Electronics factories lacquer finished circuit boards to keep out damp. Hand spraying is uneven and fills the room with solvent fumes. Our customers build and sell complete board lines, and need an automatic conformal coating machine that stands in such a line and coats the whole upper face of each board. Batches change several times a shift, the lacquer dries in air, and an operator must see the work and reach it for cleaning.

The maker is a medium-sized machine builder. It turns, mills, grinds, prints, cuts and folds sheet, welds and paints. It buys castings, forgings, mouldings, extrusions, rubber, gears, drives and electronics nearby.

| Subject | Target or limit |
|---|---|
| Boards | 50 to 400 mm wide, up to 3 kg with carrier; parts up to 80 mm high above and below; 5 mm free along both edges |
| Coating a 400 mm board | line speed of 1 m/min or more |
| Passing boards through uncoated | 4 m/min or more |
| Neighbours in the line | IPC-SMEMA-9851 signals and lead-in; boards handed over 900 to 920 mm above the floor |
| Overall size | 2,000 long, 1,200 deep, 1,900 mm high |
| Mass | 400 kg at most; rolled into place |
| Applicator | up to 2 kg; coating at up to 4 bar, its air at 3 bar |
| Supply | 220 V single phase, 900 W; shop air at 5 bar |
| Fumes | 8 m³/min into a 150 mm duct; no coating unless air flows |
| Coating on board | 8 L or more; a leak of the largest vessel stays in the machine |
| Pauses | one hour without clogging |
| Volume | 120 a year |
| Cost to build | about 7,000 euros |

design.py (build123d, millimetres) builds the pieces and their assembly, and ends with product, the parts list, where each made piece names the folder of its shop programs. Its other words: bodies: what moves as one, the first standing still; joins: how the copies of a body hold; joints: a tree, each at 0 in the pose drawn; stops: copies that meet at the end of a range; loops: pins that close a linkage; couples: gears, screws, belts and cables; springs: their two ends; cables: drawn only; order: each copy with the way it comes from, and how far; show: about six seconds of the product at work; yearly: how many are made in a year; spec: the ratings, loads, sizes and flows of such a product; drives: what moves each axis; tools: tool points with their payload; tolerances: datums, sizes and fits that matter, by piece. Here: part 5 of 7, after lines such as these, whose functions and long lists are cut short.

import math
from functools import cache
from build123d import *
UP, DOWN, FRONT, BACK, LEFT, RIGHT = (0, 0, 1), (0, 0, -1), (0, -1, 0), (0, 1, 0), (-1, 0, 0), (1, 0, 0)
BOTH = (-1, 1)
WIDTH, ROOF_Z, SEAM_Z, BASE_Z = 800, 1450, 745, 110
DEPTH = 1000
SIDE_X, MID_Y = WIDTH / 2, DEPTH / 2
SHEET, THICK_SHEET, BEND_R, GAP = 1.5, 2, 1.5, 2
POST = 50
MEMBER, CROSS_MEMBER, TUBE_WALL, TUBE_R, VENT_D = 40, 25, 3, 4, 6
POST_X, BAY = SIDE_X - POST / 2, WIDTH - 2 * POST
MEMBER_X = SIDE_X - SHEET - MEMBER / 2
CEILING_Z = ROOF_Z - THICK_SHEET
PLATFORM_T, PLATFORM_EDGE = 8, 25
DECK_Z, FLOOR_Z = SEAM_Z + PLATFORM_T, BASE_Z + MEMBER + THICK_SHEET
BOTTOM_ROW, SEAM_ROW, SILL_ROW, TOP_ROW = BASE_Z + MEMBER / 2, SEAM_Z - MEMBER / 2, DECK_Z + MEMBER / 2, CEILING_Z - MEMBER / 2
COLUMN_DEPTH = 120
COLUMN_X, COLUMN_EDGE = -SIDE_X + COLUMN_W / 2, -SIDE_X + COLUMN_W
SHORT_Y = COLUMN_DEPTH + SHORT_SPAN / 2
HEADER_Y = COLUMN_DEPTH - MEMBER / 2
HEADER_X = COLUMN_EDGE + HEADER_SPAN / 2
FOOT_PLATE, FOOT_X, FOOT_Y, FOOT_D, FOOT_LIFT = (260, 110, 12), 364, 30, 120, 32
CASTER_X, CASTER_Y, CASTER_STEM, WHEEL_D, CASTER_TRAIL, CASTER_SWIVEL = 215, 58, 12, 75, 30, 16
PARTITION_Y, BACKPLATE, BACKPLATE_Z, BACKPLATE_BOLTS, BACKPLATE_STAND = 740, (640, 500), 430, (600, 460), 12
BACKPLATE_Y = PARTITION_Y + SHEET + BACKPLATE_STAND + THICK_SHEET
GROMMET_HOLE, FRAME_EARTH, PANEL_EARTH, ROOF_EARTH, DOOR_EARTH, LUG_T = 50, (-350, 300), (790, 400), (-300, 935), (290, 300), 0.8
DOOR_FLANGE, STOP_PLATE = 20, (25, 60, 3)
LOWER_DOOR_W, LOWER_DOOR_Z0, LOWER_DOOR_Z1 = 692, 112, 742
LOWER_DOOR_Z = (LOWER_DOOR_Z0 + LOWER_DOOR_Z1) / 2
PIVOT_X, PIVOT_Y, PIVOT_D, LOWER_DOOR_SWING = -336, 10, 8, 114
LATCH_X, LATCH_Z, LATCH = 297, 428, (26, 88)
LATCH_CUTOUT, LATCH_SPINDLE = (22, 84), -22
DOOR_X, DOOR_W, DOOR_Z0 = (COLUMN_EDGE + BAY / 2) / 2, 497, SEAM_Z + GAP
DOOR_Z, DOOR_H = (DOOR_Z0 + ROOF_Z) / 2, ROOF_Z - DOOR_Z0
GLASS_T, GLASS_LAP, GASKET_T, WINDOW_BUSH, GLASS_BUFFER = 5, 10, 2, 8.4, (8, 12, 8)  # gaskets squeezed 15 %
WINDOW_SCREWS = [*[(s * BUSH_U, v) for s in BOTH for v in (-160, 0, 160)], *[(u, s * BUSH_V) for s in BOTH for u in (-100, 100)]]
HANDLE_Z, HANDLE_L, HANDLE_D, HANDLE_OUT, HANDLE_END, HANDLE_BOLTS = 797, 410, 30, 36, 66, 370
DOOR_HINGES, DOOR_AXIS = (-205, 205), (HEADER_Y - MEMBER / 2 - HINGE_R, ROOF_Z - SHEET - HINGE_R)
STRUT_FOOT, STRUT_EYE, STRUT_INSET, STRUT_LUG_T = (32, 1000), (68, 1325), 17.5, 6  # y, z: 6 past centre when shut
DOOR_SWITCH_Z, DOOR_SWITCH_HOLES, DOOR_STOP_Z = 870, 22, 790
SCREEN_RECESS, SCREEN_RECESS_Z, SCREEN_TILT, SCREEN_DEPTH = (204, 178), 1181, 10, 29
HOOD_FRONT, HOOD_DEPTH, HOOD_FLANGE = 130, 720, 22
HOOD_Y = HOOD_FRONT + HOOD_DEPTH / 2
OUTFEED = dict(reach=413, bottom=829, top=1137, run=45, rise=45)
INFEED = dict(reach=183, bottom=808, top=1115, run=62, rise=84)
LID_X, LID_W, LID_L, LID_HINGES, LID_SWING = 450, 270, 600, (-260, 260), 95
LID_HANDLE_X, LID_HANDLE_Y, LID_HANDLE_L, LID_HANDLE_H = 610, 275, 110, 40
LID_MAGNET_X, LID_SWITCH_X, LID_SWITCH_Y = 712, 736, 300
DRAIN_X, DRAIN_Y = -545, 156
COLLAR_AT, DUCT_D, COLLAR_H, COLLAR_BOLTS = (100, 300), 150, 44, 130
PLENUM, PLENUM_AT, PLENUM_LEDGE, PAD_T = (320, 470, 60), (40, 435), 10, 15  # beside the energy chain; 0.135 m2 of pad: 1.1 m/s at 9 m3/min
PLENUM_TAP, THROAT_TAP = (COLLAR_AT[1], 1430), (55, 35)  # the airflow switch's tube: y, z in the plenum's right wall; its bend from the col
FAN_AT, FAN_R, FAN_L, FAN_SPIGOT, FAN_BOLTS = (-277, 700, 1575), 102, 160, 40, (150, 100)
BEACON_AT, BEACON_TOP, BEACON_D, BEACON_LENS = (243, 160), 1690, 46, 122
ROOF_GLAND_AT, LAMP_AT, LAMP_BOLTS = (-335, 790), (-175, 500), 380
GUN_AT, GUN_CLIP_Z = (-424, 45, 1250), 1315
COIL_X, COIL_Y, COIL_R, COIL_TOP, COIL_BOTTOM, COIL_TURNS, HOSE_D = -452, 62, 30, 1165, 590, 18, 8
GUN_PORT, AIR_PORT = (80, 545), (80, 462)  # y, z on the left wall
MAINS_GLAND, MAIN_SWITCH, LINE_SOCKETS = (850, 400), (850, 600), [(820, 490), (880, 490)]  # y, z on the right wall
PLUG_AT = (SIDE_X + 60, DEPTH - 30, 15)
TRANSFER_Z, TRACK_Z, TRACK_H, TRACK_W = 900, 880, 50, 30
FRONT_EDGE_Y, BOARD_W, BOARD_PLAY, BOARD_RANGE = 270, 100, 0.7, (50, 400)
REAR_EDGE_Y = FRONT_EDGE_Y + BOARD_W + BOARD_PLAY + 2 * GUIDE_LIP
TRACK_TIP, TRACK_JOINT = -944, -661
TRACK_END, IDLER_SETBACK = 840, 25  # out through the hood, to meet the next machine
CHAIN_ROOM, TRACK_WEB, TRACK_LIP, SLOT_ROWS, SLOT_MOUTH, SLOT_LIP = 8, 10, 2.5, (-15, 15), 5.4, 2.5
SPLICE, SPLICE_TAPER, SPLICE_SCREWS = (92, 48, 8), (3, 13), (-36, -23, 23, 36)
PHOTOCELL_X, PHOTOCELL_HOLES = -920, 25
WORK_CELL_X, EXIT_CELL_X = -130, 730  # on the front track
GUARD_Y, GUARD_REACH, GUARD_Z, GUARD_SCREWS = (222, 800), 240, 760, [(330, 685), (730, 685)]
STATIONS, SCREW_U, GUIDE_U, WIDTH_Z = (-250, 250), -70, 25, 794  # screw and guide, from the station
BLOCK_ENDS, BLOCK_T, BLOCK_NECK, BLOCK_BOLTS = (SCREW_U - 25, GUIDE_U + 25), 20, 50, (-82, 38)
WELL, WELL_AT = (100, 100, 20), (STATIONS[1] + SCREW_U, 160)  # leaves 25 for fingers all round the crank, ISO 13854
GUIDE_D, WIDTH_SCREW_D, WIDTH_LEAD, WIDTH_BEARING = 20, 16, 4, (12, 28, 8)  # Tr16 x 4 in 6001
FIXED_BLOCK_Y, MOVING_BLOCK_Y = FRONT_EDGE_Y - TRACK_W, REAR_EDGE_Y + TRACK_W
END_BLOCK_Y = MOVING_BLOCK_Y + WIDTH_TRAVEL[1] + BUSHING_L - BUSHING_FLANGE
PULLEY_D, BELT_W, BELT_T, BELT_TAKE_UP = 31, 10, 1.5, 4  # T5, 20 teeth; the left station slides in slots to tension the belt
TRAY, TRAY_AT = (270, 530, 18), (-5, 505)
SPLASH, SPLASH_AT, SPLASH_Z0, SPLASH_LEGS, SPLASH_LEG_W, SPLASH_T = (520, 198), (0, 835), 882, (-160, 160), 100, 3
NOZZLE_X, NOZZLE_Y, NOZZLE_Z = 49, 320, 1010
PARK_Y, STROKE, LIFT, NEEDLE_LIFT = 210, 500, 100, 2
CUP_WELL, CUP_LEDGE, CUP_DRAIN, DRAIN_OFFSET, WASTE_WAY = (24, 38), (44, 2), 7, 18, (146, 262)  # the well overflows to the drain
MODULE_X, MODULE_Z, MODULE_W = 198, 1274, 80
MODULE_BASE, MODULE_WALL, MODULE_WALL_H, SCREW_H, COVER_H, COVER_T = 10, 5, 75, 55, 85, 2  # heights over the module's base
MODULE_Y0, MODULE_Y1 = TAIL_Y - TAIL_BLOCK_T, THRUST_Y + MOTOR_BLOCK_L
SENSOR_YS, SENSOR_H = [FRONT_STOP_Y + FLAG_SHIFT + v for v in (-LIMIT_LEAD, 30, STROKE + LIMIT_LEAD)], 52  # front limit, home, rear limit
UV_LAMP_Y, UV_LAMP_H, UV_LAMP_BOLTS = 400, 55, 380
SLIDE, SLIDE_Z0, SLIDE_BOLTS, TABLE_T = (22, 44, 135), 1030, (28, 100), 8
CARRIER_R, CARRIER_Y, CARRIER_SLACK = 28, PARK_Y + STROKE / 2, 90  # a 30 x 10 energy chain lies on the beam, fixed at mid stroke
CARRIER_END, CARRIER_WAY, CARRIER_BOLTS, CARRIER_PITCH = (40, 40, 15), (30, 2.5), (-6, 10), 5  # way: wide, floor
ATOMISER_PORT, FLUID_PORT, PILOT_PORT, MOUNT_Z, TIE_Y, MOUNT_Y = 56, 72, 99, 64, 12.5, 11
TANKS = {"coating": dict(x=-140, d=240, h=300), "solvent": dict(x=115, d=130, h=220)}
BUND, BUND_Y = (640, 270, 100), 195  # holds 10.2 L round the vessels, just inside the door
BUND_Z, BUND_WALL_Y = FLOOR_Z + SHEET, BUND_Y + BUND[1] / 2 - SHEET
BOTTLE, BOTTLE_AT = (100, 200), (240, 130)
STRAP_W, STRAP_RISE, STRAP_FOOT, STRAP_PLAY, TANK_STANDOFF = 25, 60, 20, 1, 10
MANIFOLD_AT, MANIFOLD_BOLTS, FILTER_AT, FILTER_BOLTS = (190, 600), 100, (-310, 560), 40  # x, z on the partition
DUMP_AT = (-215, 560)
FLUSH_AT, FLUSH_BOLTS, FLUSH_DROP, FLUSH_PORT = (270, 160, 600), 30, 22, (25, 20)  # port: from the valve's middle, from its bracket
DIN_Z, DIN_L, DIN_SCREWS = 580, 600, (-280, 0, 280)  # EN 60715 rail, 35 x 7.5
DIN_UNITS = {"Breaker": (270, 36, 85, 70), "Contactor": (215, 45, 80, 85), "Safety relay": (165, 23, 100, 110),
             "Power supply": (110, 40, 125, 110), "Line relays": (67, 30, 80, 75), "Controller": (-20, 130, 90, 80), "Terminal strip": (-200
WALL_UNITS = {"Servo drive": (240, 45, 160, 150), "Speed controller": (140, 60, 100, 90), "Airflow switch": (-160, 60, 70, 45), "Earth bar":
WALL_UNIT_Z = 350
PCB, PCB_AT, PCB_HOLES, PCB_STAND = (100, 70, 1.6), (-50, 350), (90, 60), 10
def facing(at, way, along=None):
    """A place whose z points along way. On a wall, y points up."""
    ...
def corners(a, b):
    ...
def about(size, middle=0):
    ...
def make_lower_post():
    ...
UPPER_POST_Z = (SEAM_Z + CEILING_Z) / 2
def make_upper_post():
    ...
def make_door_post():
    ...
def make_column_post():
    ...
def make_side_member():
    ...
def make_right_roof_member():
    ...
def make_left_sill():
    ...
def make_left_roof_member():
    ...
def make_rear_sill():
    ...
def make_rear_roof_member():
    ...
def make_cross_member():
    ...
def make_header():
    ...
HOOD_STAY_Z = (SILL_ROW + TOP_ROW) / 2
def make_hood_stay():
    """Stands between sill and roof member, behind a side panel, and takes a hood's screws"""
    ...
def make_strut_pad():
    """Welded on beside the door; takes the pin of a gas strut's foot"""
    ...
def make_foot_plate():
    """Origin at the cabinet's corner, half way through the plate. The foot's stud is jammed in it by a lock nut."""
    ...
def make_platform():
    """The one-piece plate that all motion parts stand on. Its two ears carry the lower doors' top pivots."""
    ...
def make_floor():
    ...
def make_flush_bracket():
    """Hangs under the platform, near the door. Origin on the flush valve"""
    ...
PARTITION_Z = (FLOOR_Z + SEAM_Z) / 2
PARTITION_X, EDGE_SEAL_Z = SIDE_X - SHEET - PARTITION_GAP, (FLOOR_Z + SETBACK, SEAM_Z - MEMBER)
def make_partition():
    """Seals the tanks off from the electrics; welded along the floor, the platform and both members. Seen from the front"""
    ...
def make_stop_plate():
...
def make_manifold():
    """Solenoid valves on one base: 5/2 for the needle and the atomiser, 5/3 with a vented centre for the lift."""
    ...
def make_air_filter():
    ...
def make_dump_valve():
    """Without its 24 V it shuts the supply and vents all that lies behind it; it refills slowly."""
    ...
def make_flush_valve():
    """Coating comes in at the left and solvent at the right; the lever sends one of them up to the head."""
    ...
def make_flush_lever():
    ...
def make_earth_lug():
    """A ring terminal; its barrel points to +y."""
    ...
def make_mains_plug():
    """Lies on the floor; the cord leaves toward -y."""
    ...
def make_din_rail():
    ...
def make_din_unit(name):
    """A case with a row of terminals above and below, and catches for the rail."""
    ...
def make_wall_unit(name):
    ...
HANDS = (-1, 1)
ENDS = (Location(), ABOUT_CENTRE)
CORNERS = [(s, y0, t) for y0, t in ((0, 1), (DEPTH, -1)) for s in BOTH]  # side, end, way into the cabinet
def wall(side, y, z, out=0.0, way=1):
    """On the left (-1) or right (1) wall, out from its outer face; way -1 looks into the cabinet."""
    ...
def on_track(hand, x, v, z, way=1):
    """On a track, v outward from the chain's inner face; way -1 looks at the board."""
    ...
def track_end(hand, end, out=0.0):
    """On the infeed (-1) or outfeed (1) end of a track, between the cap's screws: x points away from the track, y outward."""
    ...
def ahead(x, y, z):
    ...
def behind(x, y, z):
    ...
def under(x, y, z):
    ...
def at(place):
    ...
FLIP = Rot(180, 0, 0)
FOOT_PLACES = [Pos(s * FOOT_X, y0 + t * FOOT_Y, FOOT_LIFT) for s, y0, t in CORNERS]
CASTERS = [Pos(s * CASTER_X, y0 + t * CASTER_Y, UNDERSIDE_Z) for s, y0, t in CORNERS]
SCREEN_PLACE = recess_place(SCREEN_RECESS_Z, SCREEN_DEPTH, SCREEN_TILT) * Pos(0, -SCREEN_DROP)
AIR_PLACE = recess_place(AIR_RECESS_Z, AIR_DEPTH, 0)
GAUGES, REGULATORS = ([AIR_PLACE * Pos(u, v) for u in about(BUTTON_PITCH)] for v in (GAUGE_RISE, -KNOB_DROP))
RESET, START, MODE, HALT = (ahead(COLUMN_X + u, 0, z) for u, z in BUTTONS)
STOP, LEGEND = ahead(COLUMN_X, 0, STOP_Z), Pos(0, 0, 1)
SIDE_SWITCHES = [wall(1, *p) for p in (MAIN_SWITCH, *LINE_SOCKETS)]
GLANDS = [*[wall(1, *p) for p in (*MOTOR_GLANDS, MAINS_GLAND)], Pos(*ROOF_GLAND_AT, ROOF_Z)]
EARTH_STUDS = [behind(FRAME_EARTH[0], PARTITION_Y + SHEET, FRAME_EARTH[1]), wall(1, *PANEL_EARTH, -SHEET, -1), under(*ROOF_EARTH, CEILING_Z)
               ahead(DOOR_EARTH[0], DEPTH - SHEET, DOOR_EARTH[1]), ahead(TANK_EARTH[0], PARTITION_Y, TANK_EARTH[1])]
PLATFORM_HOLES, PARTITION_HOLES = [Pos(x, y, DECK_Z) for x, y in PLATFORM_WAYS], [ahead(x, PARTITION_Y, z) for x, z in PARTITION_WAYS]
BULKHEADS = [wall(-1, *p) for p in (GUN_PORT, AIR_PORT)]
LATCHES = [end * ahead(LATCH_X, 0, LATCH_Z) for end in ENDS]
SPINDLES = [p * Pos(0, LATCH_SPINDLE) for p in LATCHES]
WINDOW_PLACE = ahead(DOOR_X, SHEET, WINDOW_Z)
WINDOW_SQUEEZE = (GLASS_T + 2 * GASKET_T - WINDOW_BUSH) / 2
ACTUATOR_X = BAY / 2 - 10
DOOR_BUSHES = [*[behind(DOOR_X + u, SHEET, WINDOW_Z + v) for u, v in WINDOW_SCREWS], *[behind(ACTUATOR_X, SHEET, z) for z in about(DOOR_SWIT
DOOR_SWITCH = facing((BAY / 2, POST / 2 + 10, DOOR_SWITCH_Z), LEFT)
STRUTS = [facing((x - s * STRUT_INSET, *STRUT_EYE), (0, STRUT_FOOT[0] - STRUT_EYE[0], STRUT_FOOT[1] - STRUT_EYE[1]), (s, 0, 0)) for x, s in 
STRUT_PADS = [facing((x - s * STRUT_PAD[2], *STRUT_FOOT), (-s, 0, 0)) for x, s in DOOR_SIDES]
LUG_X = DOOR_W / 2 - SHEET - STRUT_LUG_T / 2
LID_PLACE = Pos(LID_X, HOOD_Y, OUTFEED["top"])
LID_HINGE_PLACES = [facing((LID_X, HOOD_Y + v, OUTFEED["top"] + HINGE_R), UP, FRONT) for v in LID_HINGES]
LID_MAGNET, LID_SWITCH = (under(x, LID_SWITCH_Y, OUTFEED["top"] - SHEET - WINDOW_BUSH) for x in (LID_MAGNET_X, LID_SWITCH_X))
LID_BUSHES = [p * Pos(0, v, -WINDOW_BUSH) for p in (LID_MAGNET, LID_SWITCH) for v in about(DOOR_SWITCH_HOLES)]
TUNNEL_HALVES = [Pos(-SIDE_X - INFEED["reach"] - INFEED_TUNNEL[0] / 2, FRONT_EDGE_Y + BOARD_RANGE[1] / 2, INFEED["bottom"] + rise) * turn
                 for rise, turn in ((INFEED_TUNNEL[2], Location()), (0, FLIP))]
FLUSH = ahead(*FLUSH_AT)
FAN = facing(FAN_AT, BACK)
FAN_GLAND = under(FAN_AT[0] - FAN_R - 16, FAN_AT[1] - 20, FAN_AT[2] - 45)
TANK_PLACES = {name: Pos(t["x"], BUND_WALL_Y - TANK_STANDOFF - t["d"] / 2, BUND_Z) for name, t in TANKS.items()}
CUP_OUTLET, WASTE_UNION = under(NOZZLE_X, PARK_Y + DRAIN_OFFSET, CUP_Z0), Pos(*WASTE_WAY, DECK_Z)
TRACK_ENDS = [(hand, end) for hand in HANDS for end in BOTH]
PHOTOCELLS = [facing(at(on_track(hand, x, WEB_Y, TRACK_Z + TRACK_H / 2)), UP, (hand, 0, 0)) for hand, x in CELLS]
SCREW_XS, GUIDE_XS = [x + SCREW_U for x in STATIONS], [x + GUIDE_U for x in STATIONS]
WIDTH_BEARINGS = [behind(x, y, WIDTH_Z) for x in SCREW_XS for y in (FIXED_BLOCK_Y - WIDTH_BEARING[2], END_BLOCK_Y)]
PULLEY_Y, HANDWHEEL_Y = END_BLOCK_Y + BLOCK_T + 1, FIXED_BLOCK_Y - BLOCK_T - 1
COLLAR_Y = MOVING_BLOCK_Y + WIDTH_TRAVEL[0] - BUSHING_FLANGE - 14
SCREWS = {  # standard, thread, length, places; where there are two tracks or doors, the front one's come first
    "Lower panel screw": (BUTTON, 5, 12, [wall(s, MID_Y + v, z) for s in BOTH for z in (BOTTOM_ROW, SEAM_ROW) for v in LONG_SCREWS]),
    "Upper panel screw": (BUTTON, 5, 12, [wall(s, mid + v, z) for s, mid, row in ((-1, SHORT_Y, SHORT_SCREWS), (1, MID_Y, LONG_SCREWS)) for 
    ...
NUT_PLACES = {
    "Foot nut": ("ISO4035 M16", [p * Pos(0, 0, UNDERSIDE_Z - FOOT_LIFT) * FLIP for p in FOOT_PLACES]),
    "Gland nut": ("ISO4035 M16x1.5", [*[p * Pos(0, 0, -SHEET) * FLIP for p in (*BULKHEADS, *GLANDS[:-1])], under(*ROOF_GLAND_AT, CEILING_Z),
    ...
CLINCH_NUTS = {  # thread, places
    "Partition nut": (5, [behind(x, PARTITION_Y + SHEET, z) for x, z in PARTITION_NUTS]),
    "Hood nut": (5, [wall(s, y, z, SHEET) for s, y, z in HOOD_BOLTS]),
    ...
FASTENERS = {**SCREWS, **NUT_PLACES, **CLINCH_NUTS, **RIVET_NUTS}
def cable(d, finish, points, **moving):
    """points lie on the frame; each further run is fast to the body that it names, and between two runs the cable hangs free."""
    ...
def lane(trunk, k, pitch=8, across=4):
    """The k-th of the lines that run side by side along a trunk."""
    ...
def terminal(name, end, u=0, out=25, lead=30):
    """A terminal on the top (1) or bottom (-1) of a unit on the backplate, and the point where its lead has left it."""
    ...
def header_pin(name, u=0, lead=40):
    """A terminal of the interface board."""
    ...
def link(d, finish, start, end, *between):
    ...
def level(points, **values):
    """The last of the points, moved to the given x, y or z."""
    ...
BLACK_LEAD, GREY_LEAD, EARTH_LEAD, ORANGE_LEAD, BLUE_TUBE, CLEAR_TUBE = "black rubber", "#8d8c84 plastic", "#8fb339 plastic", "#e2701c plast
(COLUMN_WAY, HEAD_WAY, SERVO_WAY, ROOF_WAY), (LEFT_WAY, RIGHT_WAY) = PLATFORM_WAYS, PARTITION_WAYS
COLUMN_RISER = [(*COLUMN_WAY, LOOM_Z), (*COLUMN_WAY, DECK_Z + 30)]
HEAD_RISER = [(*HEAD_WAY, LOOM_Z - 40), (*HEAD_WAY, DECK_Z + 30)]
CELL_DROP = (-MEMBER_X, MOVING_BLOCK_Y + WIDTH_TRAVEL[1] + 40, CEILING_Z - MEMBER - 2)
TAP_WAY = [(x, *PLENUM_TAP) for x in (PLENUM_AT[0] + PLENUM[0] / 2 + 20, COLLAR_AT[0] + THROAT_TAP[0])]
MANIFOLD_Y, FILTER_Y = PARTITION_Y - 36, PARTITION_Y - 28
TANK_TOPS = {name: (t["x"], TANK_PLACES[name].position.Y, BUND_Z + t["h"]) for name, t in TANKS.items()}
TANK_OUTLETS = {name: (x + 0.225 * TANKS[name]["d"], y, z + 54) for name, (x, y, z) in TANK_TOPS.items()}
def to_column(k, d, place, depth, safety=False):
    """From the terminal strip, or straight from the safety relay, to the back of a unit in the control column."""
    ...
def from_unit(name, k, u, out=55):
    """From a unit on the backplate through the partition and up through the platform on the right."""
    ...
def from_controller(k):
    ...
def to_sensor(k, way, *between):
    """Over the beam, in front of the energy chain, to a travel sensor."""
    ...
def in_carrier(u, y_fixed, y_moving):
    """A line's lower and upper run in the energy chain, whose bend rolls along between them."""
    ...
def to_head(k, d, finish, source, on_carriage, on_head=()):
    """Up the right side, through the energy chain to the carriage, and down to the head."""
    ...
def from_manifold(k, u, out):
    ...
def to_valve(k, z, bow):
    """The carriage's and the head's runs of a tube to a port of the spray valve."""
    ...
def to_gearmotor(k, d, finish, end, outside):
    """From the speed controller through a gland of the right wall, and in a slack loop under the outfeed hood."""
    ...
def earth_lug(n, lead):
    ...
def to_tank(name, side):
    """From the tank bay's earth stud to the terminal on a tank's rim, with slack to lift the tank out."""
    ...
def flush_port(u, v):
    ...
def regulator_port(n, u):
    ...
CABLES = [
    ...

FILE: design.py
    link(3, EARTH_LEAD, terminal("Earth bar", 1, -3, 10, 50), earth_lug(2, 43), (ROOF_WAY[0], ROOF_WAY[1] + 12, 420)),
    link(3, EARTH_LEAD, terminal("Earth bar", 1, -3, 3, 65), earth_lug(3, 70)),
    cable(3, EARTH_LEAD, [*(way := terminal("Earth bar", -1, 3, 3, 45)), level(way, y=940), (DOOR_EARTH[0] - 80, 940, way[1][2]), (DOOR_EARTH[0] - 80, 940, 300)], lower_door_2=earth_lug(4, 130)[::-1]),
    to_tank("coating", -1), to_tank("solvent", 1),
    cable(6, BLACK_LEAD, [*terminal("Breaker", -1, 9, 45, 80), (279, 930, 457), (ROOF_WAY[0] - 8, 930, 457), (ROOF_WAY[0] - 8, ROOF_WAY[1], 560), (ROOF_WAY[0] - 8, ROOF_WAY[1], 1100),
                          (*ROOF_GLAND_AT, 1300), (*ROOF_GLAND_AT, ROOF_Z + 45), (-380, 770, ROOF_Z + 25), at(FAN_GLAND * Pos(0, 0, 55)), at(FAN_GLAND)]),
    # 24 V and signals on the backplate
    link(5, GREY_LEAD, terminal("Power supply", -1, -10, 20), terminal("Terminal strip", -1, 60, 20, 67)),
    link(5, GREY_LEAD, terminal("Terminal strip", -1, 68, 12, 45), terminal("Controller", -1, -55, 12, 25)),
    link(5, GREY_LEAD, terminal("Terminal strip", 1, 68, 20, 75), terminal("Safety relay", 1, 0, 20, 50)),
    link(4, GREY_LEAD, terminal("Safety relay", 1, 0, 60, 20), terminal("Contactor", 1, 0, 60)),
    link(4, GREY_LEAD, terminal("Safety relay", -1, 0, 20, 50), terminal("Controller", -1, 5, 20, 45)),
    link(4, GREY_LEAD, terminal("Terminal strip", -1, 40, 25, 100), header_pin("J1")),
    link(4, GREY_LEAD, terminal("Safety relay", -1, 6, 50, 85), header_pin("J1", -4, 60)),
    link(3, GREY_LEAD, terminal("Safety relay", 1, -8, 35, 30), terminal("Line relays", 1, 10, 35, 40)),
    link(5, GREY_LEAD, terminal("Controller", 1, 50, 20, 25), terminal("Line relays", 1, 0, 20, 30)),
    link(4, GREY_LEAD, terminal("Airflow switch", 1, 15, 20), terminal("Controller", -1, -40, 35, 60)),
    link(3, GREY_LEAD, terminal("Airflow switch", 1, 24, 35, 45), terminal("Safety relay", -1, -6, 75, 70)),
    link(6, GREY_LEAD, terminal("Controller", -1, -20, 50, 60), header_pin("J2")),
    link(6, GREY_LEAD, terminal("Controller", -1, 20, 60, 60), terminal("Servo drive", 1, -12, 95, 45)),
    link(4, GREY_LEAD, terminal("Controller", -1, 35, 40, 85), terminal("Speed controller", 1, -15, 40, 50)),
    *[link(5, GREY_LEAD, terminal("Line relays", -1, 10 * k - 5, 30, 25 + 10 * k), [(SIDE_X - 42 - u, y, z) for u in (0, 30)], (110, y, z)) for k, (y, z) in enumerate(LINE_SOCKETS)],
    # servo: power and encoder
    *[cable(d, finish, [*terminal("Servo drive", 1, 12 * s, 135, 70 + 15 * s), (SERVO_WAY[0], SERVO_WAY[1] + 8 * s, 500 + 15 * s), (SERVO_WAY[0], SERVO_WAY[1] + 8 * s, 850),
                        (70, MODULE_Y1 + v, 1000), (70, MODULE_Y1 + v, MODULE_Z + 85), (MODULE_X - SCREW_H, MODULE_Y1 + v, MODULE_Z + 85), (MODULE_X - SCREW_H, MODULE_Y1 + v, MODULE_Z + 42)])
      for d, finish, s, v in ((8, ORANGE_LEAD, -1, 62), (6, BLACK_LEAD, 1, 98))],
    # conveyor motor
    to_gearmotor(0, 10, BLACK_LEAD, terminal("Speed controller", -1, -18, 70, 95), [(505, 170, 667), (560, 170, 691), (608, 170, 725), (646, 170, 768), (671, 170, 818), (680, 170, 860), (680, 175, 905), (595, 180, 905), (595, 180, 858)]),
    to_gearmotor(1, 10, GREY_LEAD, terminal("Speed controller", -1, 0, 70, 75), [(478, 192, 686), (504, 176, 709), (517, 168, 734), (517, 168, 756)]),
    to_gearmotor(2, 5, BLACK_LEAD, terminal("Speed controller", -1, 18, 70, 55), [(465, 222, 698), (478, 205, 724), (482, 195, 768)]),
    to_gearmotor(3, 8, BLACK_LEAD, terminal("Earth bar", -1, -2, 8, 95), [(426, 205, 740), (440, 165, 758), (457, 160, 772)]),
    # control column
    to_column(0, 6, SCREEN_PLACE * Pos(-40, 0), 28), to_column(1, 5, STOP * LEGEND, 42, safety=True), to_column(2, 4, RESET, 41, safety=True),
    *[to_column(k, 4, place, depth) for k, (place, depth) in enumerate([(START, 41), (MODE, 42), (HALT, 41), *[(p * Pos(0, 8), 30) for p in GAUGES]], 3)],
    # sensors, lamps and solenoids
    to_sensor(0, from_unit("Servo drive", 0, -12, 35), (290, SENSOR_YS[0])), to_sensor(1, from_controller(1), (290, SENSOR_YS[1])),
    to_sensor(2, from_unit("Servo drive", 2, 12, 35), (290, 215), (MODULE_X - 6, 215), (MODULE_X - 6, SENSOR_YS[2])),
    cable(4, BLACK_LEAD, [*(way := from_unit("Safety relay", 3, -7, 72)), level(way, z=DOOR_SWITCH_Z + 50), (BAY / 2 - 5, 35, DOOR_SWITCH_Z + 50), (BAY / 2 - 5, 35, DOOR_SWITCH_Z + 18)]),
    cable(4, BLACK_LEAD, [*(way := from_unit("Safety relay", 7, 7, 72)), level(way, z=1050), (SIDE_X + 30, 185, 1050), (SIDE_X + 70, HOOD_FRONT + 6, 1050), (LID_SWITCH_X, HOOD_FRONT + 6, 1050),
                          level([end := at(LID_SWITCH * Pos(0, 18, 4.5))], y=HOOD_FRONT + 6), end]),
    cable(4, BLACK_LEAD, [*(way := from_unit("Safety relay", 12, 0, 82)[:5]), level(way, y=MANIFOLD_Y - 60), (DUMP_AT[0], MANIFOLD_Y - 60, 660), (DUMP_AT[0], PARTITION_Y - 35, 660),
                          (DUMP_AT[0], PARTITION_Y - 35, DUMP_AT[1] + 58)]),
    cable(4, BLACK_LEAD, [*(way := from_unit("Line relays", 4, 0, 50)), level(way, z=1210), level(way, y=630, z=1210), (MODULE_X - UV_LAMP_H, 630, 1210), (MODULE_X - UV_LAMP_H, UV_LAMP_Y + 180, 1210)]),
    cable(5, BLACK_LEAD, [*header_pin("J4", 0, 175), *(way := from_controller(5)[3:]), level(way, z=CEILING_Z - 55), (*BEACON_AT, CEILING_Z - 55), (*BEACON_AT, ROOF_Z - 14)]),
    cable(5, BLACK_LEAD, [*header_pin("J3", 0, 185), *(way := from_controller(9)[3:5]), level(way, y=MANIFOLD_Y - 40), (MANIFOLD_AT[0] + 24, MANIFOLD_Y - 40, MANIFOLD_AT[1] - 35), (MANIFOLD_AT[0] + 24, MANIFOLD_Y - 14, MANIFOLD_AT[1] - 35)]),
    cable(4, BLACK_LEAD, [*header_pin("J5", 0, 115), (ROOF_WAY[0] + 8, ROOF_WAY[1], 480), (ROOF_WAY[0] + 8, ROOF_WAY[1], CEILING_Z - 14), (LAMP_AT[0], ROOF_WAY[1], CEILING_Z - 14), (LAMP_AT[0], LAMP_AT[1] + 180, CEILING_Z - 14)]),
    cable(3, BLACK_LEAD, [*terminal("Terminal strip", 1, 30, 20, 80), (ROOF_WAY[0], ROOF_WAY[1] - 10, 685), (ROOF_WAY[0], ROOF_WAY[1] - 10, CELL_DROP[2]),
                          level([CELL_DROP], y=ROOF_WAY[1] - 10), CELL_DROP, level([CELL_DROP], z=CELL_DROP[2] - 25)],
          rear_track=[*[(CELL_DROP[0], MOVING_BLOCK_Y + 10, z) for z in (TRACK_Z + TRACK_H / 2, TRACK_Z)], (PHOTOCELL_X, MOVING_BLOCK_Y + 10, TRACK_Z), *[at(PHOTOCELLS[0] * Pos(0, v, 6)) for v in (27, 7)]]),
    cable(3, BLACK_LEAD, [*(way := from_controller(10)), level(way, z=850), level(way, y=FIXED_BLOCK_Y + 5, z=850), (WORK_CELL_X + 70, FIXED_BLOCK_Y + 5, 850), (WORK_CELL_X + 45, FIXED_BLOCK_Y - 8, 850),
                          *[at(PHOTOCELLS[1] * Pos(u, v, 6)) for u, v in ((-45, 25), (-45, 0), (-19, 0))]]),
    cable(3, BLACK_LEAD, [*(way := from_controller(11)), level(way, z=930), (SIDE_X + 30, 215, 930), (EXIT_CELL_X - 90, 215, 930), *[at(PHOTOCELLS[2] * Pos(u, 0, 6)) for u in (50, 19)]]),
    cable(4, CLEAR_TUBE, [*terminal("Airflow switch", 1, -15, 30, 60), (ROOF_WAY[0] + 11, ROOF_WAY[1] - 10, 520), (ROOF_WAY[0] + 11, ROOF_WAY[1] - 10, PLENUM_TAP[1]),
                          level(TAP_WAY[:1], y=ROOF_WAY[1] - 10), *TAP_WAY, level(TAP_WAY, x=COLLAR_AT[0] + DUCT_D / 2 - SHEET - 2, z=ROOF_Z + THROAT_TAP[1])]),  # its end leans on the collar
    *[cable(9, "black plastic", lower, carriage=upper) for s in BOTH for lower, upper in [in_carrier(s * 19, CARRIER_Y + CARRIER_END[1] / 2, NOZZLE_Y + CARRIER_END[1] / 2)]],
    # to the head: reed switch, coating, atomising air, needle air, lift up and down
    to_head(0, 3, BLACK_LEAD, from_controller(6), [(HEAD_X - 22, NOZZLE_Y - 24, MODULE_Z + 40), (HEAD_X - 13, NOZZLE_Y - 24, MODULE_Z - 80), (HEAD_X - 13, NOZZLE_Y - 24, SLIDE_Z0 + LIFT + 17)]),
    to_head(1, 4, CLEAR_TUBE, [*(way := flush_port(0, 1)), level(way, x=FLUSH_AT[0] + 48), level(lane(HEAD_RISER, 8)[:1], z=way[1][2]), lane(HEAD_RISER, 8)[1]], *to_valve(0, FLUID_PORT, 85)),
    to_head(2, 4, BLUE_TUBE, from_manifold(12, -24, 44), *to_valve(1, ATOMISER_PORT, 98)),
    to_head(3, 4, BLUE_TUBE, from_manifold(9, 0, 44), *to_valve(2, PILOT_PORT, 70)),
    *[to_head(4 + k, 4, BLUE_TUBE, from_manifold(13 + k, 24, 30 + 14 * k), [(HEAD_X - 24, y, MODULE_Z + 30), (HEAD_X - 11, y, MODULE_Z - 70), (HEAD_X - 11, y, SLIDE_Z0 + SLIDE[2] + 6)]) for k, y in enumerate(about(28, NOZZLE_Y))],
    # air
    cable(8, BLUE_TUBE, [(12 - SIDE_X, *AIR_PORT), (-360, *AIR_PORT), (-362, FILTER_Y, AIR_PORT[1]), (-362, FILTER_Y, FILTER_AT[1]), (FILTER_AT[0] - 22, FILTER_Y, FILTER_AT[1])]),
    cable(8, BLUE_TUBE, [(x, FILTER_Y + 8, FILTER_AT[1] + 10) for x in (FILTER_AT[0] + 22, DUMP_AT[0] - 22)]),
    cable(8, BLUE_TUBE, [(DUMP_AT[0] + 22, FILTER_Y + 14, DUMP_AT[1] + 10), (-140, FILTER_Y + 14, DUMP_AT[1] + 10), (-50, FILTER_Y + 14, MANIFOLD_AT[1]), (MANIFOLD_AT[0] - 40, FILTER_Y + 14, MANIFOLD_AT[1])]),
    cable(8, BLUE_TUBE, [(FILTER_AT[0] + 22, FILTER_Y - 10, FILTER_AT[1] - 12), (-258, FILTER_Y - 10, FILTER_AT[1] - 12), (-258, 600, GUN_PORT[1]), (-330, 450, GUN_PORT[1]), (-330, *GUN_PORT), (12 - SIDE_X, *GUN_PORT)]),
    *[link(6, BLUE_TUBE, [(DUMP_AT[0] + u, FILTER_Y - 10 * n, DUMP_AT[1] - 10 + 10 * n) for u in (22, 60 - 10 * n)], regulator_port(n, 9 - 18 * n), *lane(COLUMN_RISER, 9 + n)) for n in (0, 1)],
    link(6, BLUE_TUBE, regulator_port(0, -9), [level([TANK_TOPS["coating"]], y=TANK_TOPS["coating"][1] - v, z=TANK_TOPS["coating"][2] + 72) for v in (22, 70)], *lane(COLUMN_RISER, 12)[::-1]),
    link(6, BLUE_TUBE, regulator_port(1, 9), [(MANIFOLD_AT[0] - 24, MANIFOLD_Y - v, MANIFOLD_AT[1] + 10) for v in (14, 60)], *lane(COLUMN_RISER, 15)[::-1]),
    *[link(3, BLUE_TUBE, [at(REGULATORS[n] * Pos(0, 0, -42 - v)) for v in (0, 14)], [at(GAUGES[n] * Pos(0, -8, -30 - v)) for v in (0, 26)]) for n in (0, 1)],
    link(6, BLUE_TUBE, [(MANIFOLD_AT[0] + 40 + u, FILTER_Y + 14, MANIFOLD_AT[1] + 14) for u in (0, 50)], [(TANK_TOPS["solvent"][0] + u, TANK_TOPS["solvent"][1], TANK_TOPS["solvent"][2] + 72) for u in (21, 90)]),
    # coating and solvent, from the tanks to the flush valve, with slack to lift a tank out; the cup's overflow
    link(4, CLEAR_TUBE, [TANK_OUTLETS["coating"], level([TANK_OUTLETS["coating"]], z=690)], flush_port(-1, 0), (20, 320, 690), (120, 140, FLUSH_AT[2])),
    link(4, CLEAR_TUBE, [TANK_OUTLETS["solvent"], level([TANK_OUTLETS["solvent"]], z=560)], flush_port(1, 0), (250, 380, 520), level(flush_port(1, 0), z=520)),
    cable(HOSE_D, CLEAR_TUBE, [*[at(CUP_OUTLET * Pos(0, 0, v)) for v in (6, 44)], (*WASTE_WAY, DECK_Z + 47), (*WASTE_WAY, 680), (*BOTTLE_AT, 420), (*BOTTLE_AT, BUND_Z + BOTTLE[1] - 2)]),
]


def crossings(place):
    """The leads that pass an opening in a wall: where, and how thick."""
    for lead in CABLES:
        way = [Plane(place).to_local_coords(Vector(point)) for body, point, heading in lead["through"]]
        for a, b in zip(way, way[1:]):
            if a.Z * b.Z < 0 and (spot := a + (b - a) * (a.Z / (a.Z - b.Z))).length < GROMMET_HOLE / 2:
                yield round(spot.X, 1), round(spot.Y, 1), lead["d"]


# ================================================================ the assembly
def copies(piece, places):
    return [place * piece for place in places]


def screws(name):
    *size, places = SCREWS[name]
    return copies(make_screw(*size), places)


def nuts(name):
    make = make_nut if name in NUT_PLACES else make_clinch_nut if name in CLINCH_NUTS else make_rivet_nut
    return copies(make(FASTENERS[name][0]), FASTENERS[name][-1])


if __name__ == "__main__":
    half_turn, quarter_turn = Rot(0, 0, 180), Rot(0, 0, 90)
    hand_turn = {-1: Location(), 1: half_turn}
    moving_leaf, fixed_leaf = make_hinge_leaf(True), make_hinge_leaf(False)
    assembly = Compound(children=[
        # frame
        *copies(make_foot_plate(), [facing((s * SIDE_X, y0, BASE_Z - FOOT_PLATE[2] / 2), (0, 0, -s * t), (-s, 0, 0)) for s, y0, t in CORNERS]),  # Foot plate
        *copies(make_lower_post(), [Pos(s * POST_X, y0 + t * POST / 2, (BASE_Z + SEAM_Z) / 2) for s, y0, t in CORNERS]),  # Lower post
        *copies(make_side_member(), [Pos(s * MEMBER_X, MID_Y, z) * hand_turn[-s] for s, z in ((-1, BOTTOM_ROW), (1, BOTTOM_ROW), (-1, SEAM_ROW), (1, SEAM_ROW), (1, SILL_ROW))]),  # Side member
        *copies(make_cross_member(), [end * Pos(0, POST - CROSS_MEMBER / 2, z) for z in (BOTTOM_ROW, SEAM_ROW) for end in ENDS]),  # Cross member
        Pos(0, MID_Y, FLOOR_Z) * make_floor(),  # Floor-1
        ahead(0, PARTITION_Y, PARTITION_Z) * make_partition(),  # Partition-1
        Pos(0, MID_Y, DECK_Z) * make_platform(),  # Platform-1
        Pos(*WELL_AT, SEAM_Z - WELL[2] + SHEET) * make_crank_well(),  # Crank well-1
        FLUSH * make_flush_bracket(),  # Flush bracket-1
        *copies(make_upper_post(), [Pos(s * POST_X, DEPTH - POST / 2, UPPER_POST_Z) for s in BOTH]),  # Upper post
        Pos(POST_X, POST / 2, UPPER_POST_Z) * make_door_post(),  # Door post-1
        Pos(-POST_X, COLUMN_DEPTH - POST / 2, UPPER_POST_Z) * make_column_post(),  # Column post-1
        Pos(-MEMBER_X, SHORT_Y, SILL_ROW) * half_turn * make_left_sill(),  # Left sill-1
        Pos(0, REAR_MEMBER_Y, SILL_ROW) * quarter_turn * make_rear_sill(),  # Rear sill-1
        Pos(-MEMBER_X, SHORT_Y, TOP_ROW) * half_turn * make_left_roof_member(),  # Left roof member-1
        Pos(MEMBER_X, MID_Y, TOP_ROW) * make_right_roof_member(),  # Right roof member-1
        Pos(0, REAR_MEMBER_Y, TOP_ROW) * quarter_turn * make_rear_roof_member(),  # Rear roof member-1
        Pos(HEADER_X, HEADER_Y, TOP_ROW) * make_header(),  # Header-1
        *copies(make_stop_plate(), [*[end * ahead(BAY / 2 - STOP_PLATE[0] / 2, DOOR_FLANGE, LATCH_Z + LATCH_SPINDLE) for end in ENDS],
                                    ahead(BAY / 2 - STOP_PLATE[0] / 2, DOOR_FLANGE, DOOR_STOP_Z), LID_PLACE * Pos(LID_W + 1.5, 0, -SHEET)]),  # Stop plate
        *copies(make_ring(6, 12, BACKPLATE_STAND), [behind(u, PARTITION_Y + SHEET, BACKPLATE_Z + v) for u, v in corners(*BACKPLATE_BOLTS)]),  # Backplate bush
        *nuts("Partition nut"),  # Partition nut
        *copies(make_hood_stay(), [wall(s, y, HOOD_STAY_Z, -SHEET) for s in BOTH for y in HOOD_SCREW_YS]),  # Hood stay
        *copies(make_strut_pad(), STRUT_PADS),  # Strut pad
        *nuts("Panel rivet nut"),  # Panel rivet nut
        *nuts("Small rivet nut"),  # Small rivet nut
        PLATFORM_HOLES[1] * make_grommet(PLATFORM_T),  # Platform grommet-1
        PLATFORM_HOLES[0] * make_cable_entry(PLATFORM_HOLES[0], PLATFORM_T),  # Column entry-1
        PLATFORM_HOLES[2] * make_cable_entry(PLATFORM_HOLES[2], PLATFORM_T),  # Servo entry-1
        PLATFORM_HOLES[3] * make_cable_entry(PLATFORM_HOLES[3], PLATFORM_T),  # Roof entry-1
        PARTITION_HOLES[0] * make_cable_entry(PARTITION_HOLES[0], SHEET),  # Left entry-1
        PARTITION_HOLES[1] * make_cable_entry(PARTITION_HOLES[1], SHEET),  # Right entry-1
        *copies(make_edge_seal(), [facing((s * PARTITION_X, PARTITION_Y + SHEET / 2, sum(EDGE_SEAL_Z) / 2), UP, (s, 0, 0)) for s in BOTH]),  # Edge seal
        *copies(make_foot(), FOOT_PLACES),  # Foot
        *copies(make_foot_pad(), FOOT_PLACES),  # Foot pad
        *nuts("Foot nut"),  # Foot nut
        *copies(make_caster_stem(), CASTERS),  # Caster stem
        *copies(make_caster_wheel(), [p * Rot(0, 0, CASTER_SWIVEL) for p in CASTERS]),  # Caster wheel
        # control column
        ahead(COLUMN_X, 0, COLUMN_Z) * make_control_column(),  # Control column-1
        recess_place(SCREEN_RECESS_Z, SCREEN_DEPTH, SCREEN_TILT) * make_screen_recess(),  # Screen recess-1
        AIR_PLACE * make_air_recess(),  # Air recess-1
        behind(*COLUMN_BACK_AT) * make_column_back(),  # Column back-1
        *nuts("Column nut"),  # Column nut
        *screws("Column screw"),  # Column screw
        SCREEN_PLACE * make_screen_case(),  # Touchscreen-1
        SCREEN_PLACE * make_screen_glass(),  # Touchscreen glass-1
        SCREEN_PLACE * make_screen_clamp(),  # Screen clamp-1
        *screws("Screen screw"),  # Screen screw
        *copies(make_gauge_case(), GAUGES),  # Pressure switch
        *copies(make_gauge_display(), GAUGES),  # Pressure display
        *copies(make_regulator(), REGULATORS),  # Regulator
        *copies(make_ring(22, 27, 6), REGULATORS),  # Regulator nut
        *copies(make_legend_plate(), (RESET, START, HALT)),  # Legend plate
        *copies(make_switch_body(), [p * LEGEND for p in (RESET, START, HALT)]),  # Push button
        RESET * LEGEND * make_button_cap(),  # Reset cap-1
        START * LEGEND * make_button_cap(),  # Start cap-1
        HALT * LEGEND * make_button_cap(),  # Halt cap-1
        MODE * make_switch_body(),  # Mode switch-1
        MODE * make_selector_knob(),  # Mode knob-1
        STOP * make_stop_shroud(),  # Stop shroud-1
        STOP * LEGEND * make_switch_body(),  # Emergency stop-1
        STOP * LEGEND * make_stop_knob(),  # Stop knob-1
        SIDE_SWITCHES[0] * make_switch_body(),  # Main switch-1
        SIDE_SWITCHES[0] * make_selector_knob(),  # Main switch knob-1
        *copies(make_switch_body(), SIDE_SWITCHES[1:]),  # Line socket
        *copies(make_ring(22, 28, 6), [p * Pos(0, 0, -SHEET) * FLIP for p in (RESET, START, HALT, MODE, STOP, *SIDE_SWITCHES)]),  # Ring nut
        # panels and roof
        wall(-1, MID_Y, sum(LOWER_PANEL) / 2) * make_lower_left_panel(),  # Lower left panel-1
        wall(1, MID_Y, sum(LOWER_PANEL) / 2) * make_lower_right_panel(),  # Lower right panel-1
        wall(-1, SHORT_Y, sum(UPPER_PANEL) / 2) * make_upper_left_panel(),  # Upper left panel-1
        wall(1, MID_Y, sum(UPPER_PANEL) / 2) * make_upper_right_panel(),  # Upper right panel-1
        behind(0, DEPTH, sum(UPPER_PANEL) / 2) * make_rear_panel(),  # Rear panel-1
        Pos(0, MID_Y, ROOF_Z) * make_roof(),  # Roof-1
        *screws("Lower panel screw"),  # Lower panel screw
        *screws("Upper panel screw"),  # Upper panel screw
        *screws("Rear panel screw"),  # Rear panel screw
        *screws("Roof screw"),  # Roof screw
        *copies(make_gland(HOSE_D), BULKHEADS),  # Air bulkhead
        *copies(make_gland(13), GLANDS),  # Gland
        *nuts("Gland nut"),  # Gland nut
        Pos(*COLLAR_AT, ROOF_Z + SHEET) * make_collar_flange(),  # Collar flange-1
        Pos(*COLLAR_AT, ROOF_Z + SHEET) * make_collar(),  # Collar-1
        Pos(*PLENUM_AT, CEILING_Z) * make_mist_filter(),  # Mist filter-1
        Pos(*PLENUM_AT, CEILING_Z - PLENUM[2] + SHEET) * make_filter_pad(),  # Filter pad-1
        *screws("Plenum screw"),  # Plenum screw
        *screws("Collar screw"),  # Collar screw
        FAN * make_fan_housing(),  # Fan-1
        FAN * make_fan_impeller(),  # Impeller-1
        FAN_GLAND * make_fan_gland(),  # Fan gland-1
        *screws("Fan screw"),  # Fan screw
        Pos(*COLLAR_AT, ROOF_Z) * make_duct(),  # Duct-1
        *copies(make_band_clamp(), [Pos(*COLLAR_AT, ROOF_Z + 20), FAN * Pos(0, 0, -FAN_L / 2 - 26)]),  # Band clamp
        Pos(*BEACON_AT, ROOF_Z) * make_beacon_stem(),  # Beacon-1
        Pos(*BEACON_AT, ROOF_Z + BEACON_LENS_Z) * make_beacon_lens(),  # Beacon lens-1
        under(*LAMP_AT, CEILING_Z) * make_lamp(LAMP_BOLTS, 30, 22),  # White lamp-1
        *screws("White lamp screw"),  # White lamp screw
        wall(-1, GUN_AT[1], GUN_CLIP_Z) * make_gun_clip(),  # Gun clip-1
        *screws("Clip screw"),  # Clip screw
        Pos(GUN_AT) * make_blow_gun(),  # Blow gun-1
        Pos(GUN_AT) * make_blow_gun_lance(),  # Lance-1
        Pos(GUN_AT) * make_quick_coupling(),  # Quick coupling-1
        Pos(COIL_X, COIL_Y, COIL_TOP) * make_coiled_hose(),  # Coiled hose-1
        # hoods
        ahead(-SIDE_X, HOOD_FRONT, INFEED["bottom"]) * make_infeed_front_wall(),  # Infeed front wall-1

        behind(-SIDE_X, HOOD_FRONT + HOOD_DEPTH, INFEED["bottom"]) * make_infeed_rear_wall(),  # Infeed rear wall-1
        wall(-1, HOOD_Y, INFEED["bottom"], INFEED["reach"]) * make_infeed_wrap(),  # Infeed wrap-1
        *copies(make_tunnel_half(), TUNNEL_HALVES),  # Tunnel half
        under(DRAIN_X, DRAIN_Y, INFEED["bottom"]) * make_drain_plug(),  # Drain plug-1
        Pos(DRAIN_X, DRAIN_Y, INFEED["bottom"] + SHEET) * make_nut("ISO4035 M16x1.5"),  # Drain nut-1
        ahead(SIDE_X, HOOD_FRONT, OUTFEED["bottom"]) * make_outfeed_front_wall(),  # Outfeed front wall-1
        behind(SIDE_X, HOOD_FRONT + HOOD_DEPTH, OUTFEED["bottom"]) * make_outfeed_rear_wall(),  # Outfeed rear wall-1
        wall(1, HOOD_Y, OUTFEED["bottom"], OUTFEED["reach"]) * make_outfeed_wrap(),  # Outfeed wrap-1
        *nuts("Hood nut"),  # Hood nut
        *screws("Hood screw"),  # Hood screw
        LID_PLACE * make_hood_lid(),  # Hood lid-1
        LID_PLACE * Pos(LID_HANDLE_X - LID_X, LID_HANDLE_Y - HOOD_Y) * make_lid_handle(),  # Lid handle-1
        *screws("Lid handle screw"),  # Lid handle screw
        *copies(fixed_leaf, [*LID_HINGE_PLACES, *[ahead(DOOR_X + u, *DOOR_AXIS) for u in DOOR_HINGES]]),  # Fixed leaf
        *copies(moving_leaf, [*LID_HINGE_PLACES, *[under(DOOR_X + u, *DOOR_AXIS) for u in DOOR_HINGES]]),  # Moving leaf
        *screws("Lid hinge screw"),  # Lid hinge screw
        *nuts("Lid hinge nut"),  # Lid hinge nut
        *copies(make_ring(4, 8, WINDOW_BUSH), LID_BUSHES),  # Lid bush
        *screws("Lid switch screw"),  # Lid switch screw
        Pos(SIDE_X, sum(GUARD_Y) / 2, GUARD_Z) * make_shaft_guard(),  # Shaft guard-1
        *nuts("Guard nut"),  # Guard nut
        *screws("Guard screw"),  # Guard screw
        # doors
        ahead(DOOR_X, 0, DOOR_Z) * make_front_door(),  # Front door-1
        *copies(make_ring(4, 8, WINDOW_BUSH), DOOR_BUSHES),  # Door bush
        *copies(make_ring(*GLASS_BUFFER), DOOR_BUSHES[:len(WINDOW_SCREWS)]),  # Glass buffer
        *copies(make_strut_lug(), [facing((DOOR_X + s * LUG_X, *STRUT_EYE), RIGHT) for s in BOTH]),  # Strut lug
        *copies(make_window_gasket(), [WINDOW_PLACE * Pos(0, 0, WINDOW_SQUEEZE - t) for t in (0, GASKET_T + GLASS_T)]),  # Window gasket
        WINDOW_PLACE * Pos(0, 0, WINDOW_SQUEEZE - GASKET_T) * make_window(),  # Window-1
        WINDOW_PLACE * Pos(0, 0, -WINDOW_BUSH) * make_window_frame(),  # Window frame-1
        *screws("Window screw"),  # Window screw
        *copies(make_handle_end(), [facing((DOOR_X + s * HANDLE_BOLTS / 2, 0, HANDLE_Z), FRONT, (-s, 0, 0)) for s in BOTH]),  # Handle end
        facing((DOOR_X - HANDLE_L / 2 + HANDLE_END - 16, -HANDLE_OUT, HANDLE_Z), RIGHT) * make_handle_tube(),  # Handle tube-1
        *screws("Handle screw"),  # Handle screw
        *copies(make_door_switch(12), [behind(ACTUATOR_X, SHEET + WINDOW_BUSH, DOOR_SWITCH_Z), LID_MAGNET]),  # Door magnet
        *screws("Actuator screw"),  # Actuator screw
        *copies(make_door_switch(24), [DOOR_SWITCH, LID_SWITCH]),  # Door switch
        *screws("Door switch screw"),  # Door switch screw
        *screws("Header screw"),  # Header screw
        *screws("Door hinge screw"),  # Door hinge screw
        *nuts("Door hinge nut"),  # Door hinge nut
        *copies(make_strut_cylinder(), STRUTS),  # Strut cylinder
        *copies(make_strut_rod(), STRUTS),  # Strut rod
        *copies(make_shoulder_screw(16, 7), STRUT_PADS),  # Strut foot pin
        *copies(make_shoulder_screw(16, 7), [facing((DOOR_X + s * (LUG_X - STRUT_LUG_T / 2), *STRUT_EYE), (-s, 0, 0)) for s in BOTH]),  # Strut eye pin
        *copies(make_lower_door(), [end * ahead(0, 0, LOWER_DOOR_Z) for end in ENDS]),  # Lower door
        *copies(make_ring(8.4, 16, LOWER_DOOR_Z0 - BASE_Z), [end * Pos(PIVOT_X, PIVOT_Y, BASE_Z) for end in ENDS]),  # Pivot washer
        *copies(make_shoulder_screw(5, 7), [end * p for end in ENDS for p in (Pos(PIVOT_X, PIVOT_Y, BASE_Z), under(PIVOT_X, PIVOT_Y, SEAM_Z))]),  # Pivot pin
        *copies(make_latch_case(), LATCHES),  # Latch case
        *copies(make_latch_barrel(), SPINDLES),  # Latch barrel
        *copies(make_latch_cam(), [p * Pos(0, 0, -CAM_Y) for p in SPINDLES]),  # Latch cam
        *screws("Cam screw"),  # Cam screw
        # lower bays
        Pos(0, BUND_Y, BUND_Z) * make_spill_tray(),  # Spill tray-1
        Pos(*BOTTLE_AT, BUND_Z) * make_waste_bottle(),  # Waste bottle-1
        TANK_PLACES["coating"] * make_coating_tank(),  # Coating tank-1
        TANK_PLACES["solvent"] * make_solvent_tank(),  # Solvent tank-1
        ahead(TANKS["coating"]["x"], BUND_WALL_Y - SHEET, FLOOR_Z + STRAP_RISE) * make_coating_strap(),  # Coating strap-1
        ahead(TANKS["solvent"]["x"], BUND_WALL_Y - SHEET, FLOOR_Z + STRAP_RISE) * make_solvent_strap(),  # Solvent strap-1
        ahead(MANIFOLD_AT[0], PARTITION_Y, MANIFOLD_AT[1]) * make_manifold(),  # Solenoid manifold-1
        ahead(FILTER_AT[0], PARTITION_Y, FILTER_AT[1]) * make_air_filter(),  # Air filter-1
        ahead(DUMP_AT[0], PARTITION_Y, DUMP_AT[1]) * make_dump_valve(),  # Dump valve-1
        FLUSH * make_flush_valve(),  # Flush valve-1
        FLUSH * make_flush_lever(),  # Flush lever-1
        *screws("Flush screw"),  # Flush screw
        *screws("Partition screw"),  # Partition screw
        behind(0, BACKPLATE_Y, BACKPLATE_Z) * make_backplate(),  # Backplate-1
        *nuts("Backplate nut"),  # Backplate nut
        *screws("Backplate screw"),  # Backplate screw
        behind(0, BACKPLATE_Y, DIN_Z) * make_din_rail(),  # DIN rail-1
        behind(DIN_UNITS["Breaker"][0], BACKPLATE_Y, DIN_Z) * make_din_unit("Breaker"),  # Breaker-1
        behind(DIN_UNITS["Contactor"][0], BACKPLATE_Y, DIN_Z) * make_din_unit("Contactor"),  # Contactor-1
        behind(DIN_UNITS["Safety relay"][0], BACKPLATE_Y, DIN_Z) * make_din_unit("Safety relay"),  # Safety relay-1
        behind(DIN_UNITS["Power supply"][0], BACKPLATE_Y, DIN_Z) * make_din_unit("Power supply"),  # Power supply-1
        behind(DIN_UNITS["Line relays"][0], BACKPLATE_Y, DIN_Z) * make_din_unit("Line relays"),  # Line relays-1
        behind(DIN_UNITS["Controller"][0], BACKPLATE_Y, DIN_Z) * make_din_unit("Controller"),  # Controller-1
        behind(DIN_UNITS["Terminal strip"][0], BACKPLATE_Y, DIN_Z) * make_din_unit("Terminal strip"),  # Terminal strip-1
        behind(WALL_UNITS["Servo drive"][0], BACKPLATE_Y, WALL_UNIT_Z) * make_wall_unit("Servo drive"),  # Servo drive-1
        behind(WALL_UNITS["Speed controller"][0], BACKPLATE_Y, WALL_UNIT_Z) * make_wall_unit("Speed controller"),  # Speed controller-1
        behind(WALL_UNITS["Airflow switch"][0], BACKPLATE_Y, WALL_UNIT_Z) * make_wall_unit("Airflow switch"),  # Airflow switch-1
        behind(WALL_UNITS["Earth bar"][0], BACKPLATE_Y, WALL_UNIT_Z) * make_wall_unit("Earth bar"),  # Earth bar-1
        *screws("Unit screw"),  # Unit screw
        *copies(make_ring(6, 12, BACKPLATE_STAND), EARTH_STUDS),  # Earth stud
        *copies(make_ring(6.4, 11, LUG_T), [p * Pos(0, 0, BACKPLATE_STAND) for p in EARTH_STUDS]),  # Earth lock washer
        *copies(make_earth_lug(), [p * Pos(0, 0, BACKPLATE_STAND + LUG_T) for p in EARTH_STUDS]),  # Earth lug
        *screws("Earth screw"),  # Earth screw
        Pos(PLUG_AT) * make_mains_plug(),  # Mains plug-1
        *copies(make_ring(3, 4.2, PCB_STAND), [behind(x, BACKPLATE_Y - THICK_SHEET, z) for x, z in PCB_SCREWS]),  # Board standoff
        behind(PCB_AT[0], BACKPLATE_Y - THICK_SHEET + PCB_STAND, PCB_AT[1]) * make_interface_board(),  # Interface board-1
        *screws("Board screw"),  # Board screw
        # on the platform
        Pos(*TRAY_AT, DECK_Z + SHEET) * make_drip_tray(),  # Drip tray-1
        ahead(*SPLASH_AT, DECK_Z) * make_splash_panel(),  # Splash panel-1
        *screws("Splash screw"),  # Splash screw
        *screws("Tray screw"),  # Tray screw
        *copies(make_fixed_block(), [Pos(x, FIXED_BLOCK_Y, WIDTH_Z) for x in STATIONS]),  # Fixed block
        *copies(make_moving_block(), [Pos(x, MOVING_BLOCK_Y, WIDTH_Z) for x in STATIONS]),  # Moving block
        *copies(make_end_block(), [Pos(x, END_BLOCK_Y, WIDTH_Z) for x in STATIONS]),  # End block
        *screws("Block screw"),  # Block screw
        *copies(make_guide(), [behind(x, FIXED_BLOCK_Y - BLOCK_T, WIDTH_Z) for x in GUIDE_XS]),  # Cross guide
        *screws("Guide set screw"),  # Guide set screw
        *copies(make_bushing(), [behind(x, MOVING_BLOCK_Y, WIDTH_Z) for x in GUIDE_XS]),  # Ball bushing
        *screws("Bushing screw"),  # Bushing screw
        *copies(make_stop_collar(), [facing((x, COLLAR_Y, WIDTH_Z), BACK, UP) for x in GUIDE_XS]),  # Stop collar
        *screws("Collar set screw"),  # Collar set screw
        *copies(make_width_screw(), [behind(x, FIXED_BLOCK_Y, WIDTH_Z) for x in SCREW_XS]),  # Width screw
        *copies(make_width_nut(), [behind(x, MOVING_BLOCK_Y, WIDTH_Z) for x in SCREW_XS]),  # Width nut
        *screws("Width nut screw"),  # Width nut screw
        *copies(make_inner_ring(*WIDTH_BEARING), WIDTH_BEARINGS),  # Width bearing inner
        *copies(make_outer_ring(*WIDTH_BEARING), WIDTH_BEARINGS),  # Width bearing outer
        *copies(make_pulley(), [behind(x, PULLEY_Y, WIDTH_Z) for x in SCREW_XS]),  # Pulley
        ahead(SCREW_U, PULLEY_Y + PULLEY_HUB + 1.5 + BELT_W, WIDTH_Z) * make_belt(),  # Timing belt-1
        ahead(SCREW_XS[1], HANDWHEEL_Y, WIDTH_Z) * make_handwheel(),  # Handwheel-1
        *screws("Hub set screw"),  # Hub set screw
        # conveyor
        Pos((TRACK_JOINT + TRACK_END) / 2, FRONT_EDGE_Y, TRACK_Z) * make_front_track(),  # Front track-1
        Pos((TRACK_JOINT + TRACK_END) / 2, REAR_EDGE_Y, TRACK_Z) * make_rear_track(),  # Rear track-1
        Pos((TRACK_TIP + TRACK_JOINT) / 2, FRONT_EDGE_Y, TRACK_Z) * make_front_extension(),  # Front extension-1
        Pos((TRACK_TIP + TRACK_JOINT) / 2, REAR_EDGE_Y, TRACK_Z) * make_rear_extension(),  # Rear extension-1
        *copies(make_splice_plate(), [ahead(TRACK_JOINT, y, TRACK_Z) for y in (FIXED_BLOCK_Y - SPLICE[2], MOVING_BLOCK_Y)]),  # Splice plate
        *screws("Splice screw"),  # Splice screw
        *copies(make_long_nut_bar(), [on_track(hand, x, TRACK_W - SLOT_LIP, TRACK_Z + v) for hand, x in ((-1, NOZZLE_X), (-1, TRACK_JOINT), (1, TRACK_JOINT)) for v in SLOT_ROWS]),  # Long nut bar
        *copies(make_short_nut_bar(), [on_track(hand, x, TRACK_W - SLOT_LIP, TRACK_Z + v) for hand in HANDS for x in TRACK_CLAMPS for v in SLOT_ROWS]),  # Short nut bar
        *screws("Track screw"),  # Track screw
        *copies(make_track_cap(), [track_end(hand, end) for hand, end in TRACK_ENDS]),  # Track cap
